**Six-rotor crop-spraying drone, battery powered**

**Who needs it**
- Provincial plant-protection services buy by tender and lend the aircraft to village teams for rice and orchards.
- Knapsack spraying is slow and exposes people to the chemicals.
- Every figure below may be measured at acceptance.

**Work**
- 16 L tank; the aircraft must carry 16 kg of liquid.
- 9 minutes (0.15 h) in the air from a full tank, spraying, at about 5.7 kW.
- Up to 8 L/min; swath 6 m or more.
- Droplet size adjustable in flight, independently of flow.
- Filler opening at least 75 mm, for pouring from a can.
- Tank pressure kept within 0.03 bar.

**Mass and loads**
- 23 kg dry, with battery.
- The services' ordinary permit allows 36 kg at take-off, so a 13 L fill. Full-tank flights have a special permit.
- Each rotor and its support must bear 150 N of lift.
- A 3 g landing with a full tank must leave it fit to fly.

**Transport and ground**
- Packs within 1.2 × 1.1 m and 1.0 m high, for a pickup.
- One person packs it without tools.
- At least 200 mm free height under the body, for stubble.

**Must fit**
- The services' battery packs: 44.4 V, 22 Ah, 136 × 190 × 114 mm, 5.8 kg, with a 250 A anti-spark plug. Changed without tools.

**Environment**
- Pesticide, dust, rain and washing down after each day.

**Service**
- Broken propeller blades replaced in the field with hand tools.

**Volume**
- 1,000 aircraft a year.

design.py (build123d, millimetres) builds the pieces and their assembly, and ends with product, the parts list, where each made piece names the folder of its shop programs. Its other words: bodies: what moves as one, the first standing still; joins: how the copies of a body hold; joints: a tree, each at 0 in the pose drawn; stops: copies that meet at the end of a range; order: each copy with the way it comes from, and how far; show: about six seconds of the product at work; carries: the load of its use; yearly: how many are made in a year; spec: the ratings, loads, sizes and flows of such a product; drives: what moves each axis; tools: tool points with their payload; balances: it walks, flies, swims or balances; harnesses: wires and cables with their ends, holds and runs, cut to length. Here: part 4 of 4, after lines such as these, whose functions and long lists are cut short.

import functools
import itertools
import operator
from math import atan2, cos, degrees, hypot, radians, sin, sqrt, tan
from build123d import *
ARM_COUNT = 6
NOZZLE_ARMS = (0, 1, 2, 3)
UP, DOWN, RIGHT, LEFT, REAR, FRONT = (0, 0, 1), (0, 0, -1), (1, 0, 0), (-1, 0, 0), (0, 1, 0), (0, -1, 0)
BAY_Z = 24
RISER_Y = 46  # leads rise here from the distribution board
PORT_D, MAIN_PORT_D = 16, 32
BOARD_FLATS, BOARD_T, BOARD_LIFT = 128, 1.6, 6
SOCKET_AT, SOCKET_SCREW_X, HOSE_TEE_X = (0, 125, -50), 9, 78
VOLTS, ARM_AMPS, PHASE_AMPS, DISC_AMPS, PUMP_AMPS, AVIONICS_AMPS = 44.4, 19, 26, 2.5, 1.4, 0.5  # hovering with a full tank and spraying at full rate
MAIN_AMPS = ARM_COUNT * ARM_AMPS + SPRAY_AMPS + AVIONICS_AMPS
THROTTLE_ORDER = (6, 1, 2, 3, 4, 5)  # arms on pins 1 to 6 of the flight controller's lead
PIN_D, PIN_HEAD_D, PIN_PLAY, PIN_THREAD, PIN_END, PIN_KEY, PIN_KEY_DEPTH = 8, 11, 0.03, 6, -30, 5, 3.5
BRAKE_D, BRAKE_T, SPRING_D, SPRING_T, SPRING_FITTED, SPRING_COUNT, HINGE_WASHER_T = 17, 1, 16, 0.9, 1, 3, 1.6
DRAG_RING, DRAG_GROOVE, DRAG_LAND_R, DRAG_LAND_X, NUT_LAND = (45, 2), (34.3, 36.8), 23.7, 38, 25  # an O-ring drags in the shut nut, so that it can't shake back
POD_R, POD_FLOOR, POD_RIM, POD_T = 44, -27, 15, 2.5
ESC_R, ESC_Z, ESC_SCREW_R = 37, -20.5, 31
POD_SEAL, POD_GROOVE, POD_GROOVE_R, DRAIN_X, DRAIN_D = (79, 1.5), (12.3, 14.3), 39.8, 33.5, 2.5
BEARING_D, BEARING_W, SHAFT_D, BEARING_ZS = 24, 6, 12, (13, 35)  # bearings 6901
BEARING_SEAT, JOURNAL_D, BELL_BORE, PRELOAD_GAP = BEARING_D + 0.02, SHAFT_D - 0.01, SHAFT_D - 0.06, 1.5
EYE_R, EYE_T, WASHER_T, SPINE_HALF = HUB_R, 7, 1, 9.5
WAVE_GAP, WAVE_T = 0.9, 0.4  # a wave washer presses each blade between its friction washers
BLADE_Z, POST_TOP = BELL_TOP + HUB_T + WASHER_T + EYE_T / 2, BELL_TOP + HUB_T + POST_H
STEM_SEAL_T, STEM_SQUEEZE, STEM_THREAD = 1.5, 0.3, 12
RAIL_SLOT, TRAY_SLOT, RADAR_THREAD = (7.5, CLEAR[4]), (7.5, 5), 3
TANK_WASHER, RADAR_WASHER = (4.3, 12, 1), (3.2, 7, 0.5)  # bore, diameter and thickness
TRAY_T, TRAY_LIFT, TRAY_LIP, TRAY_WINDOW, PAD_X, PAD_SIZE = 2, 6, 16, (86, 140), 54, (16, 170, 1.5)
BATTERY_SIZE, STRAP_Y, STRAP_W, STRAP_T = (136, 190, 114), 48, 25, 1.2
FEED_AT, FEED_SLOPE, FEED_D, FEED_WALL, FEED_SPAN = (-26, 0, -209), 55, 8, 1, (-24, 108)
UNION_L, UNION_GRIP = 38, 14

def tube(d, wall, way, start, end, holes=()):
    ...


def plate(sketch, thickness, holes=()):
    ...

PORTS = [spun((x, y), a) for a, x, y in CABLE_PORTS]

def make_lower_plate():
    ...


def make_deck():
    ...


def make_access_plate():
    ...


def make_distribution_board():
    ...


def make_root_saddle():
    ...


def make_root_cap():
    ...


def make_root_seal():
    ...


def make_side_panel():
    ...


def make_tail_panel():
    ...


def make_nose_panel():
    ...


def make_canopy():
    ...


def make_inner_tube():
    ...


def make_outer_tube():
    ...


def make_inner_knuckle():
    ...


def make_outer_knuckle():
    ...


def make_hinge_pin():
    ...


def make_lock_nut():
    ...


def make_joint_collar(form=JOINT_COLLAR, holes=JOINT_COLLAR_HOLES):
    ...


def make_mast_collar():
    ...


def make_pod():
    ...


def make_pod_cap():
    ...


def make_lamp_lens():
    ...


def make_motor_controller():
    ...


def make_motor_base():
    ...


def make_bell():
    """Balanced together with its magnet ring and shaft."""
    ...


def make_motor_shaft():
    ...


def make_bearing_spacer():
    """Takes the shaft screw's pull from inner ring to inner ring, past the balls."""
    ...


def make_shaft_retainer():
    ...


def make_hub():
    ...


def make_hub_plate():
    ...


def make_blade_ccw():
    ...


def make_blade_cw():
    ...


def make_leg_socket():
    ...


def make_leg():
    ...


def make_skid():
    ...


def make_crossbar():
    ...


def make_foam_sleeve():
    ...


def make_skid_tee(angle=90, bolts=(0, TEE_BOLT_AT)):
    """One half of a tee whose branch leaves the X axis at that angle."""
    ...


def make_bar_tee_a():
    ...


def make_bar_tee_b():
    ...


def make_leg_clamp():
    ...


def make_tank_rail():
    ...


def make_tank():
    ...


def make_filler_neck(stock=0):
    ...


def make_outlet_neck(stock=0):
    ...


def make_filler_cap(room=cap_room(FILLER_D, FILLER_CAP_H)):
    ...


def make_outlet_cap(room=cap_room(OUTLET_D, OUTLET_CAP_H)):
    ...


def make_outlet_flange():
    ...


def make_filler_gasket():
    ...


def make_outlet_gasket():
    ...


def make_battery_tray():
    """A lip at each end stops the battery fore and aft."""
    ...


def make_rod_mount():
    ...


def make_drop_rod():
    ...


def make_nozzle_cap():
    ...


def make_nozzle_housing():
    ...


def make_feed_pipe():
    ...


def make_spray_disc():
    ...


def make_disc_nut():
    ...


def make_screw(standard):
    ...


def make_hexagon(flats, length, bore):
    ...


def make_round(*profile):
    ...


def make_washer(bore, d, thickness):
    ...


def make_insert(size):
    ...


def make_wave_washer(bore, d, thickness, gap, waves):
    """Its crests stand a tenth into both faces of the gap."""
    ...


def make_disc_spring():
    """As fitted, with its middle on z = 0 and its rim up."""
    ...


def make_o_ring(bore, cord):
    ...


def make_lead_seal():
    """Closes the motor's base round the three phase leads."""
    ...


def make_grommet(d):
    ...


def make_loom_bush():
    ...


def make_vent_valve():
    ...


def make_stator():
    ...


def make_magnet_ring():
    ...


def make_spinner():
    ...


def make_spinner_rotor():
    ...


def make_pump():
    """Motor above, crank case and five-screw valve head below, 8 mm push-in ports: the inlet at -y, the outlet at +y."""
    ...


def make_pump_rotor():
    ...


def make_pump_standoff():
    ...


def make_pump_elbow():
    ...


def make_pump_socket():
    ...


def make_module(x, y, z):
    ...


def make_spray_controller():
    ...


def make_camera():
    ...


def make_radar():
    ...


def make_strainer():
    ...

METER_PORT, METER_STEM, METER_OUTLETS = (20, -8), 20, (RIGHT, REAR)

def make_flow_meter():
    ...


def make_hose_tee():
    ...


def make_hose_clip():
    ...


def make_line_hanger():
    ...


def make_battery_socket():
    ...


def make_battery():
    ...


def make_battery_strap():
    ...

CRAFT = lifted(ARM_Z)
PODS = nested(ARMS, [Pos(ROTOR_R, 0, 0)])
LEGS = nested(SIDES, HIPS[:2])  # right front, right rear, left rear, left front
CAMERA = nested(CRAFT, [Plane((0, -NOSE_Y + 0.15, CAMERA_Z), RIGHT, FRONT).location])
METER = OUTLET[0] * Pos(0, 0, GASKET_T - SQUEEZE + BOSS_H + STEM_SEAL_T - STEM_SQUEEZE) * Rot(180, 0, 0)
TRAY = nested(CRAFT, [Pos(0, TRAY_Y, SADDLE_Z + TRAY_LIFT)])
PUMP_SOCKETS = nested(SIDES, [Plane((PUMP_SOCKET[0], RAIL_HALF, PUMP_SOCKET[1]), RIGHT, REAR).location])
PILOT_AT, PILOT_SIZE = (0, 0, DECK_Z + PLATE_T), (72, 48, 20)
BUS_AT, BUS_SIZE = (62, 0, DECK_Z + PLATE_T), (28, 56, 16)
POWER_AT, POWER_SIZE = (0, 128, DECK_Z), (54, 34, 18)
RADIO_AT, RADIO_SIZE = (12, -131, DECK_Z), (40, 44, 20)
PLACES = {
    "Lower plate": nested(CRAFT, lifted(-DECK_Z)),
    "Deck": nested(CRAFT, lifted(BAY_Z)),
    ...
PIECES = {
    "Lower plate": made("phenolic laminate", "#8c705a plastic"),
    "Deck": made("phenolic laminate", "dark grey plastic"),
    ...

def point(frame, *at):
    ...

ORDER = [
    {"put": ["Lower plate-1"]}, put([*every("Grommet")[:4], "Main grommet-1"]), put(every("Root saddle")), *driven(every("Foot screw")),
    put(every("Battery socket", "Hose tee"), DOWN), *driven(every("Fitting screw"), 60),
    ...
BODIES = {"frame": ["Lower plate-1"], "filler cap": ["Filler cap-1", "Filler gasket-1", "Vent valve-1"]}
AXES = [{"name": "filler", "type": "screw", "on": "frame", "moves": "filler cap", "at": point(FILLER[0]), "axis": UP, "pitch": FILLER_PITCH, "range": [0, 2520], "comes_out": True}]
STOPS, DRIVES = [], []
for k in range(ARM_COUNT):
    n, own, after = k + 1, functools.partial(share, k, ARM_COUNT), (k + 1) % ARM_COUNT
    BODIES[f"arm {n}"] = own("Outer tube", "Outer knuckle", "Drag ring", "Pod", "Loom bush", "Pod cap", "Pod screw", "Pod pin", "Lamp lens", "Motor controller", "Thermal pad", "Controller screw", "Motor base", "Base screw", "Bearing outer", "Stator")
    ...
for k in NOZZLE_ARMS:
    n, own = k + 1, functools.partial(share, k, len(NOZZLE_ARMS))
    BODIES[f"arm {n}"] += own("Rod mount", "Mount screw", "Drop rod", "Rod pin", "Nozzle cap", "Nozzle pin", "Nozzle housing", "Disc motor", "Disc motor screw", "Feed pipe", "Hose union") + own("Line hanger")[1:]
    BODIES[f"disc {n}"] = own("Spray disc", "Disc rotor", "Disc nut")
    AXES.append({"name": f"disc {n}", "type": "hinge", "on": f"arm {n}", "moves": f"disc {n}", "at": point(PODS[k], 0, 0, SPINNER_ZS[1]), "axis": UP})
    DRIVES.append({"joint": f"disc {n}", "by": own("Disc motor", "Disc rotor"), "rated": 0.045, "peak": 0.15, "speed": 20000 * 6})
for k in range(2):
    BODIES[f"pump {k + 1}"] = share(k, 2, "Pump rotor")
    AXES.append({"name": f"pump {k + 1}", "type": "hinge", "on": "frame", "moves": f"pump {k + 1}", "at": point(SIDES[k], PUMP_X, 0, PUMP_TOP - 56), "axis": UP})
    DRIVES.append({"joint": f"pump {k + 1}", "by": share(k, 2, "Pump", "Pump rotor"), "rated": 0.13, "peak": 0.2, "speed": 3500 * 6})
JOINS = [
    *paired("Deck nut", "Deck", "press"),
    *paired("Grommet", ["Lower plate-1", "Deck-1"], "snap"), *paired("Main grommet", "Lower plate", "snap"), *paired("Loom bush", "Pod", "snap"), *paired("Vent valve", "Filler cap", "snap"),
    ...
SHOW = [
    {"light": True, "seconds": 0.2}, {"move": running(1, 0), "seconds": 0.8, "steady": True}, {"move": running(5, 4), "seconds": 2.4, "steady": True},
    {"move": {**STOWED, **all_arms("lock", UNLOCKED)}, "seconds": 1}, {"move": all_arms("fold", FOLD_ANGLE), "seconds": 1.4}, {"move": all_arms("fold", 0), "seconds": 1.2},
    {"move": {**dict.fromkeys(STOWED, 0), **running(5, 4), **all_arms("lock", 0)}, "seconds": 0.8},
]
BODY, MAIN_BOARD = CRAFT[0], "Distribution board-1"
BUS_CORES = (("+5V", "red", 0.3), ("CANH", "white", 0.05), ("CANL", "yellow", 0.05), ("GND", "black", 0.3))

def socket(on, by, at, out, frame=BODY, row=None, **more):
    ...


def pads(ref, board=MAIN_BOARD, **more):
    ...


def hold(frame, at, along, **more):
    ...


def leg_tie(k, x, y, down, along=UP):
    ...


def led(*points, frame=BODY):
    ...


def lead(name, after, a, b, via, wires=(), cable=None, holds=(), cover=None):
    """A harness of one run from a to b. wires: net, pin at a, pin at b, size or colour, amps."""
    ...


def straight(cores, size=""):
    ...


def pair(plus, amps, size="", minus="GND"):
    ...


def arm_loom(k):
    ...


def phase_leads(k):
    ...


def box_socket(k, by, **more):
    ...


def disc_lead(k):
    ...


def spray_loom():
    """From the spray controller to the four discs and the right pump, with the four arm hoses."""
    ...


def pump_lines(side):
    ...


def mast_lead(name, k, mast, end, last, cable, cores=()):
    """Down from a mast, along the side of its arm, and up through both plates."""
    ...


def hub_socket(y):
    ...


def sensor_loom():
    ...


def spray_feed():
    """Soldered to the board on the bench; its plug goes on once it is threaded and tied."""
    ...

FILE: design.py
def deck_leads():
    last, fine = "Receiver-1", "AWG26 silicone"
    pilot, power, radio = (functools.partial(socket, f"{name}-1") for name in ("Flight controller", "Power module", "Receiver"))
    pilot_top, pilot_y, power_y, radio_x = PILOT_AT[2] + PILOT_SIZE[2], PILOT_SIZE[1] / 2, POWER_AT[1] - POWER_SIZE[1] / 2, RADIO_AT[0] - RADIO_SIZE[0] / 2
    throttles = [*[(f"PWM{n}", "white", 0.01) for n in THROTTLE_ORDER], ("GND", "black", 0.06), *BUS_CORES[1:3]]
    supply = (("GND", "black", 1.5), ("+5V", "red", 1.5), ("BATTERY_SENSE", "yellow", 0.01))
    link = (("SBUS", "white", 0.01), ("DOWNLINK", "green", 0.01), ("UPLINK", "blue", 0.01), ("GND", "black", 0.03))
    video = (("+12V", "red", 0.5), ("VIDEO", "yellow", 0.01), ("LAMPS", "white", 0.01), ("GND", "black", 0.5))
    return [
        lead("Throttle lead", "Line hanger-8", pads("J5"), pilot("JST GH 9", (0, -14, pilot_top), UP, row=LEFT, after=last), [120, *led((0, -RISER_Y, 45), (0, -30, 70))], straight(throttles, fine), cover="braid"),
        lead("Avionics feed", "Line hanger-8", pads("J4"), power("XT30", (0, power_y, 38), FRONT, row=RIGHT, after=last), [90, *led((0, RISER_Y, 25), (0, 65, 42))], pair("AVIONICS", AVIONICS_AMPS, "AWG20 silicone"), cover="braid"),
        lead("5 V lead", last, power("JST XH 3", (18, power_y, 38), FRONT, row=RIGHT), pilot("JST XH 3", (24, pilot_y, 40), REAR, row=RIGHT), [85], straight(supply, "AWG22 silicone"), cover="twisted"),
        lead("12 V lead", last, power("JST GH 3", (-18, power_y, 38), FRONT, row=RIGHT), radio("JST GH 3", (radio_x, -116, 38), LEFT, row=REAR), [120, "tape", 145, *led((-45, -95, 38))],
             pair("+12V", 0.75, fine), holds={"tape": hold(BODY, (-55, 0, PILOT_AT[2] + 1.2), FRONT, by="tape", on="Access plate-1")}, cover="twisted"),
        lead("Link lead", last, pilot("JST GH 4", (28, -pilot_y, 40), FRONT, row=RIGHT), radio("JST GH 4", (22, RADIO_AT[1] + RADIO_SIZE[1] / 2, 38), REAR, row=RIGHT), [85], straight(link, fine), cover="twisted"),
        lead("Bus lead", last, pilot("JST GH 4", (26, 0, pilot_top), UP, row=REAR), socket("Bus hub-1", "JST GH 4", (BUS_AT[0], 0, BUS_AT[2] + BUS_SIZE[2]), UP, row=REAR), [60, *led((44, 0, 68))],
             straight(BUS_CORES, fine), cover="twisted"),
        lead("Camera lead", last, socket("Camera-1", "lead", (0, 0, 0), DOWN, CAMERA[0], pitch=0.8), radio("JST GH 5", (radio_x, -136, 42), LEFT, row=REAR),
             [125, *led((-6, -152, 4), (-28, -138, 0), (*PORTS[3], 22))], straight(video), ("4x0.08 cable", 3)),
        mast_lead("Satellite lead", 0, "Satellite mast-1", hub_socket(18), [(118, 28, 45)], ("4x0.14 twisted pair cable", 3.9), straight(BUS_CORES)),
        mast_lead("Antenna lead", 5, "Antenna-1", radio("SMA", (radio_x + RADIO_SIZE[0], -116, 40), RIGHT), [(84, -102, 42), (66, -107, 41)], ("RG178 coax", 1.8))]


MAIN_WIRES = straight([(net, colour, MAIN_AMPS) for net, colour in (("VBAT", "red"), ("GND", "black"))], "25 mm2 silicone")
HARNESSES = [
    lead("Main lead", "Board nut-4", pads("J1", out=DOWN), socket("Battery socket-1", "solder", Vector(SOCKET_AT) - (0, 14, 0), FRONT, row=RIGHT, pitch=14), [135], MAIN_WIRES),
    lead("Battery lead", "Battery-1", socket("Battery-1", "lead", (0, BATTERY_SIZE[1] / 2, BATTERY_SIZE[2] - 20), REAR, TRAY[0], RIGHT, pitch=10),
         socket("Battery socket-1", "XT90", Vector(SOCKET_AT) + (0, 14, 0), REAR, row=RIGHT, amps=250, mm2=25), [165, *led((0, 200, -90))], MAIN_WIRES),
    *map(arm_loom, range(ARM_COUNT)), *map(phase_leads, range(ARM_COUNT)), spray_feed(), spray_loom(), *map(disc_lead, NOZZLE_ARMS), *pump_lines(0), *pump_lines(1),
    lead("Left pump cable", "Pump screw-8", box_socket(1, "M12 2"), socket("Pump socket-2", "XT60", (0, 0, 8), UP, PUMP_SOCKETS[1], RIGHT),
         [165, "shin", 315, *led((20, -6, -440), (16, 20, -462), (-8, 38, -420), frame=LEGS[3]), *led((-205, -135, -362), (-178, -122, -341))], pair("PUMP2+", PUMP_AMPS, minus="PUMP2-"), ("2x0.75 cable", 5), {"shin": leg_tie(3, 9, -9, 372, DOWN)}, "braid"),
    sensor_loom(), *deck_leads(),
]


def copies(name, piece=None):
    piece = make_screw(PIECES[name]["bought"]) if piece is None else piece
    return [place * piece for place in PLACES[name]]


if __name__ == "__main__":
    assembly = Compound(children=[
        *copies("Lower plate", make_lower_plate()),  # Lower plate
        *copies("Deck", make_deck()),  # Deck
        *copies("Access plate", make_access_plate()),  # Access plate
        *copies("Canopy", make_canopy()),  # Canopy
        *copies("Side panel", make_side_panel()),  # Side panel
        *copies("Nose panel", make_nose_panel()),  # Nose panel
        *copies("Tail panel", make_tail_panel()),  # Tail panel
        *copies("Root saddle", make_root_saddle()),  # Root saddle
        *copies("Root cap", make_root_cap()),  # Root cap
        *copies("Root seal", make_root_seal()),  # Root seal
        *copies("Distribution board", make_distribution_board()),  # Distribution board
        *copies("Board standoff", make_hexagon(5.5, BOARD_LIFT, 3.2)),  # Board standoff
        *copies("Board screw"),  # Board screw
        *copies("Board nut", make_hexagon(5.5, 4, 3)),  # Board nut
        *copies("Foot screw"),  # Foot screw
        *copies("Post screw"),  # Post screw
        *copies("Cap screw"),  # Cap screw
        *copies("Root pin"),  # Root pin
        *copies("Stop screw"),  # Stop screw
        *copies("Panel screw"),  # Panel screw
        *copies("Deck nut", make_round((1.5, -0.9), (2.1, -0.9), (2.1, 0), (3.15, 0), (3.15, 1.5), (1.5, 1.5))),  # Deck nut
        *copies("Access screw"),  # Access screw
        *copies("Canopy screw"),  # Canopy screw
        *copies("Grommet", make_grommet(PORT_D)),  # Grommet
        *copies("Main grommet", make_grommet(MAIN_PORT_D)),  # Main grommet
        *copies("Pillar", make_hexagon(7, 2 * BAY_Z, 4)),  # Pillar
        *copies("Pillar screw"),  # Pillar screw
        *copies("Camera", make_camera()),  # Camera
        *copies("Camera lamp", make_round((0, 24), (9, 24), (9, 33), (7, 35), (4, 36.4), (0, 37))),  # Camera lamp
        *copies("Camera lens", make_round((0, 24), (7, 24), (7, 38), (5, 38), (4, 37), (0, 38))),  # Camera lens
        *copies("Camera screw"),  # Camera screw
        *copies("Flight controller", make_module(*PILOT_SIZE)),  # Flight controller
        *copies("Bus hub", make_module(*BUS_SIZE)),  # Bus hub
        *copies("Power module", make_module(*POWER_SIZE)),  # Power module
        *copies("Receiver", make_module(*RADIO_SIZE)),  # Receiver
        *copies("Inner tube", make_inner_tube()),  # Inner tube
        *copies("Outer tube", make_outer_tube()),  # Outer tube
        *copies("Inner knuckle", make_inner_knuckle()),  # Inner knuckle
        *copies("Outer knuckle", make_outer_knuckle()),  # Outer knuckle
        *copies("Lock nut", make_lock_nut()),  # Lock nut
        *copies("Drag ring", make_o_ring(*DRAG_RING)),  # Drag ring
        *copies("Hinge pin", make_hinge_pin()),  # Hinge pin
        *copies("Friction washer", make_washer(PIN_D + 0.2, BRAKE_D, BRAKE_T)),  # Friction washer
        *copies("Disc spring", make_disc_spring()),  # Disc spring
        *copies("Hinge washer", make_washer(6.4, 12, HINGE_WASHER_T)),  # Hinge washer
        *copies("Hinge nut", make_hexagon(10, 7, PIN_THREAD)),  # Hinge nut
        *copies("Joint collar", make_joint_collar()),  # Joint collar
        *copies("Cross screw"),  # Cross screw
        *copies("Collar screw"),  # Collar screw
        *copies("Mast collar", make_mast_collar()),  # Mast collar
        *copies("Mast screw"),  # Mast screw
        *copies("Satellite mast", make_round((0, -7), (2.5, -7), (2.5, 0), (5, 0), (5, 6), (3.5, 8), (3.5, 78), (12, 85), (0, 85))),  # Satellite mast
        *copies("Satellite puck", make_round((0, 85), (28, 85), (30, 87), (30, 95), (26, 99), (0, 100))),  # Satellite puck
        *copies("Antenna", make_round((0, -7), (2.5, -7), (2.5, 0), (5.2, 0), (5.2, 50), (2.6, 147), (1.5, 149), (0, 149))),  # Antenna
        *copies("Line hanger", make_line_hanger()),  # Line hanger
        *copies("Pod", make_pod()),  # Pod
        *copies("Loom bush", make_loom_bush()),  # Loom bush
        *copies("Pod cap", make_pod_cap()),  # Pod cap
        *copies("Pod screw"),  # Pod screw
        *copies("Pod pin"),  # Pod pin
        *copies("Lamp lens", make_lamp_lens()),  # Lamp lens
        *copies("Motor controller", make_motor_controller()),  # Motor controller
        *copies("Thermal pad", plate(Rectangle(24, 34), ESC_Z - POD_FLOOR - POD_T + 0.5)),  # Thermal pad
        *copies("Controller screw"),  # Controller screw
        *copies("Motor base", make_motor_base()),  # Motor base
        *copies("Pod seal", make_o_ring(*POD_SEAL)),  # Pod seal
        *copies("Lead seal", make_lead_seal()),  # Lead seal
        *copies("Preload washer", make_wave_washer(19, 23.5, 0.25, PRELOAD_GAP, 3)),  # Preload washer
        *copies("Base screw"),  # Base screw
        *copies("Bearing outer", tube(BEARING_D, 3.8, UP, 0, BEARING_W)),  # Bearing outer
        *copies("Bearing inner", tube(15.8, 1.9, UP, 0, BEARING_W)),  # Bearing inner
        *copies("Stator", make_stator()),  # Stator
        *copies("Magnet ring", make_magnet_ring()),  # Magnet ring
        *copies("Bell", make_bell()),  # Bell
        *copies("Motor shaft", make_motor_shaft()),  # Motor shaft
        *copies("Bearing spacer", make_bearing_spacer()),  # Bearing spacer
        *copies("Shaft retainer", make_shaft_retainer()),  # Shaft retainer
        *copies("Shaft screw"),  # Shaft screw
        *copies("Hub", make_hub()),  # Hub
        *copies("Hub screw"),  # Hub screw
        *copies("Hub plate", make_hub_plate()),  # Hub plate
        *copies("Blade washer", tube(24, 6.9, UP, 0, WASHER_T)),  # Blade washer
        *copies("Wave washer", make_wave_washer(10.5, 21, WAVE_T, WAVE_GAP, 2)),  # Wave washer
        *copies("Blade CCW", make_blade_ccw()),  # Blade CCW
        *copies("Blade CW", make_blade_cw()),  # Blade CW
        *copies("Blade screw"),  # Blade screw
        *copies("Leg socket", make_leg_socket()),  # Leg socket
        *copies("Socket screw"),  # Socket screw
        *copies("Leg", make_leg()),  # Leg
        *copies("Leg bolt"),  # Leg bolt
        *copies("Skid", make_skid()),  # Skid
        *copies("Foam sleeve", make_foam_sleeve()),  # Foam sleeve
        *copies("Skid plug", make_round((0, -12), (8.6, -12), (8.6, 0), (11, 0), (11, 3), (8, 6), (0, 6))),  # Skid plug
        *copies("Skid tee", make_skid_tee()),  # Skid tee
        *copies("Crossbar", make_crossbar()),  # Crossbar
        *copies("Bar tee A", make_bar_tee_a()),  # Bar tee A
        *copies("Bar tee B", make_bar_tee_b()),  # Bar tee B
        *copies("Tee screw"),  # Tee screw
        *copies("Tee nut", make_hexagon(5.5, 4, 3)),  # Tee nut
        *copies("Tee bolt"),  # Tee bolt
        *copies("Tee bolt nut", make_hexagon(5.5, 4, 3)),  # Tee bolt nut
        *copies("Leg clamp", make_leg_clamp()),  # Leg clamp
        *copies("Clamp screw"),  # Clamp screw
        *copies("Clamp nut", make_hexagon(7, 5, 4)),  # Clamp nut
        *copies("Tank rail", make_tank_rail()),  # Tank rail
        *copies("Tank", make_tank()),  # Tank
        *copies("Filler neck", make_filler_neck()),  # Filler neck
        *copies("Outlet neck", make_outlet_neck()),  # Outlet neck
        *copies("Tank insert", make_insert(4)),  # Tank insert
        *copies("Filler cap", make_filler_cap()),  # Filler cap
        *copies("Vent valve", make_vent_valve()),  # Vent valve
        *copies("Filler gasket", make_filler_gasket()),  # Filler gasket
        *copies("Outlet cap", make_outlet_cap()),  # Outlet cap
        *copies("Outlet flange", make_outlet_flange()),  # Outlet flange
        *copies("Outlet gasket", make_outlet_gasket()),  # Outlet gasket
        *copies("Strainer", make_strainer()),  # Strainer
        *copies("Stem seal", tube(17, 2.5, UP, 0, STEM_SEAL_T)),  # Stem seal
        *copies("Flow meter", make_flow_meter()),  # Flow meter
        *copies("Rail washer", make_washer(*TANK_WASHER)),  # Rail washer
        *copies("Tank screw"),  # Tank screw
        *copies("Hose clip", make_hose_clip()),  # Hose clip
        *copies("Clip screw"),  # Clip screw
        *copies("Radar", make_radar()),  # Radar
        *copies("Radar insert", make_insert(RADAR_THREAD)),  # Radar insert
        *copies("Radar washer", make_washer(*RADAR_WASHER)),  # Radar washer
        *copies("Radar screw"),  # Radar screw
        *copies("Battery tray", make_battery_tray()),  # Battery tray
        *copies("Tray spacer", make_washer(4.3, 12, TRAY_LIFT)),  # Tray spacer
        *copies("Tray washer", make_washer(*TANK_WASHER)),  # Tray washer
        *copies("Tray screw"),  # Tray screw
        *copies("Battery pad", plate(Rectangle(*PAD_SIZE[:2]), PAD_SIZE[2])),  # Battery pad
        *copies("Battery", make_battery()),  # Battery
        *copies("Battery strap", make_battery_strap()),  # Battery strap
        *copies("Battery socket", make_battery_socket()),  # Battery socket
        *copies("Hose tee", make_hose_tee()),  # Hose tee
        *copies("Fitting screw"),  # Fitting screw
        *copies("Pump", make_pump()),  # Pump
        *copies("Pump rotor", make_pump_rotor()),  # Pump rotor
        *copies("Pump standoff", make_pump_standoff()),  # Pump standoff
        *copies("Pump screw"),  # Pump screw
        *copies("Pump socket", make_pump_socket()),  # Pump socket
        *copies("Pump elbow", make_pump_elbow()),  # Pump elbow
        *copies("Spray controller", make_spray_controller()),  # Spray controller
        *copies("Rod mount", make_rod_mount()),  # Rod mount
        *copies("Mount screw"),  # Mount screw
        *copies("Drop rod", make_drop_rod()),  # Drop rod
        *copies("Rod pin"),  # Rod pin
        *copies("Nozzle cap", make_nozzle_cap()),  # Nozzle cap
        *copies("Nozzle pin"),  # Nozzle pin
        *copies("Nozzle housing", make_nozzle_housing()),  # Nozzle housing
        *copies("Disc motor", make_spinner()),  # Disc motor
        *copies("Disc rotor", make_spinner_rotor()),  # Disc rotor
        *copies("Disc motor screw"),  # Disc motor screw
        *copies("Spray disc", make_spray_disc()),  # Spray disc
        *copies("Disc nut", make_disc_nut()),  # Disc nut
        *copies("Feed pipe", make_feed_pipe()),  # Feed pipe
        *copies("Hose union", make_round((FEED_D / 2 - 0.03, 0), (7, 0), (7, 15), (5, 17), (5, 22), (6, 24), (6, UNION_L), (2, UNION_L), (2, UNION_GRIP), (FEED_D / 2 - 0.03, UNION_GRIP))),  # Hose union
    ])

product = {
    "name": "Six-rotor crop sprayer, 16 L",
    "yearly": 1000,
    "pieces": {name: piece if "bought" in piece else {"folder": name.lower().replace(" ", "_"), **piece} for name, piece in PIECES.items()},
    "bodies": BODIES,
    "joins": JOINS,
    "joints": AXES,
    "stops": STOPS,
    "drives": DRIVES,
    "tools": [{"on": "Tank-1", "at": point(CRAFT[0], 0, -30, -290), "payload_kg": 16}],
    "balances": True,
    "harnesses": HARNESSES,
    "order": ORDER,
    "show": SHOW,
    "carries": [{"on": ["Tank-1"], "newtons": 160}],
    "spec": {"grams": 23000,
             "volts": VOLTS, "watts": round(VOLTS * MAIN_AMPS), "run_hours": 0.15,
             "loads": [{"on": "Hub-1", "newtons": 150, "way": UP, "at": point(PODS[0], 0, 0, BLADE_Z)}, {"in": "Tank-1", "bar": 0.03}],
             "flows": [{"of": "water", "bar": 0.03, "in": point(METER, 0, 0, METER_STEM - 2), "out": point(METER, METER_PORT[0] - 2, 0, METER_PORT[1]), "bore": 5},
                       {"of": "water", "bar": 0.8, "in": point(PLACES["Hose union"][0], 0, 0, UNION_L - 2), "out": point(PLACES["Feed pipe"][0], 0, 0, FEED_SPAN[0] + 2), "bore": 3.5}]},
}
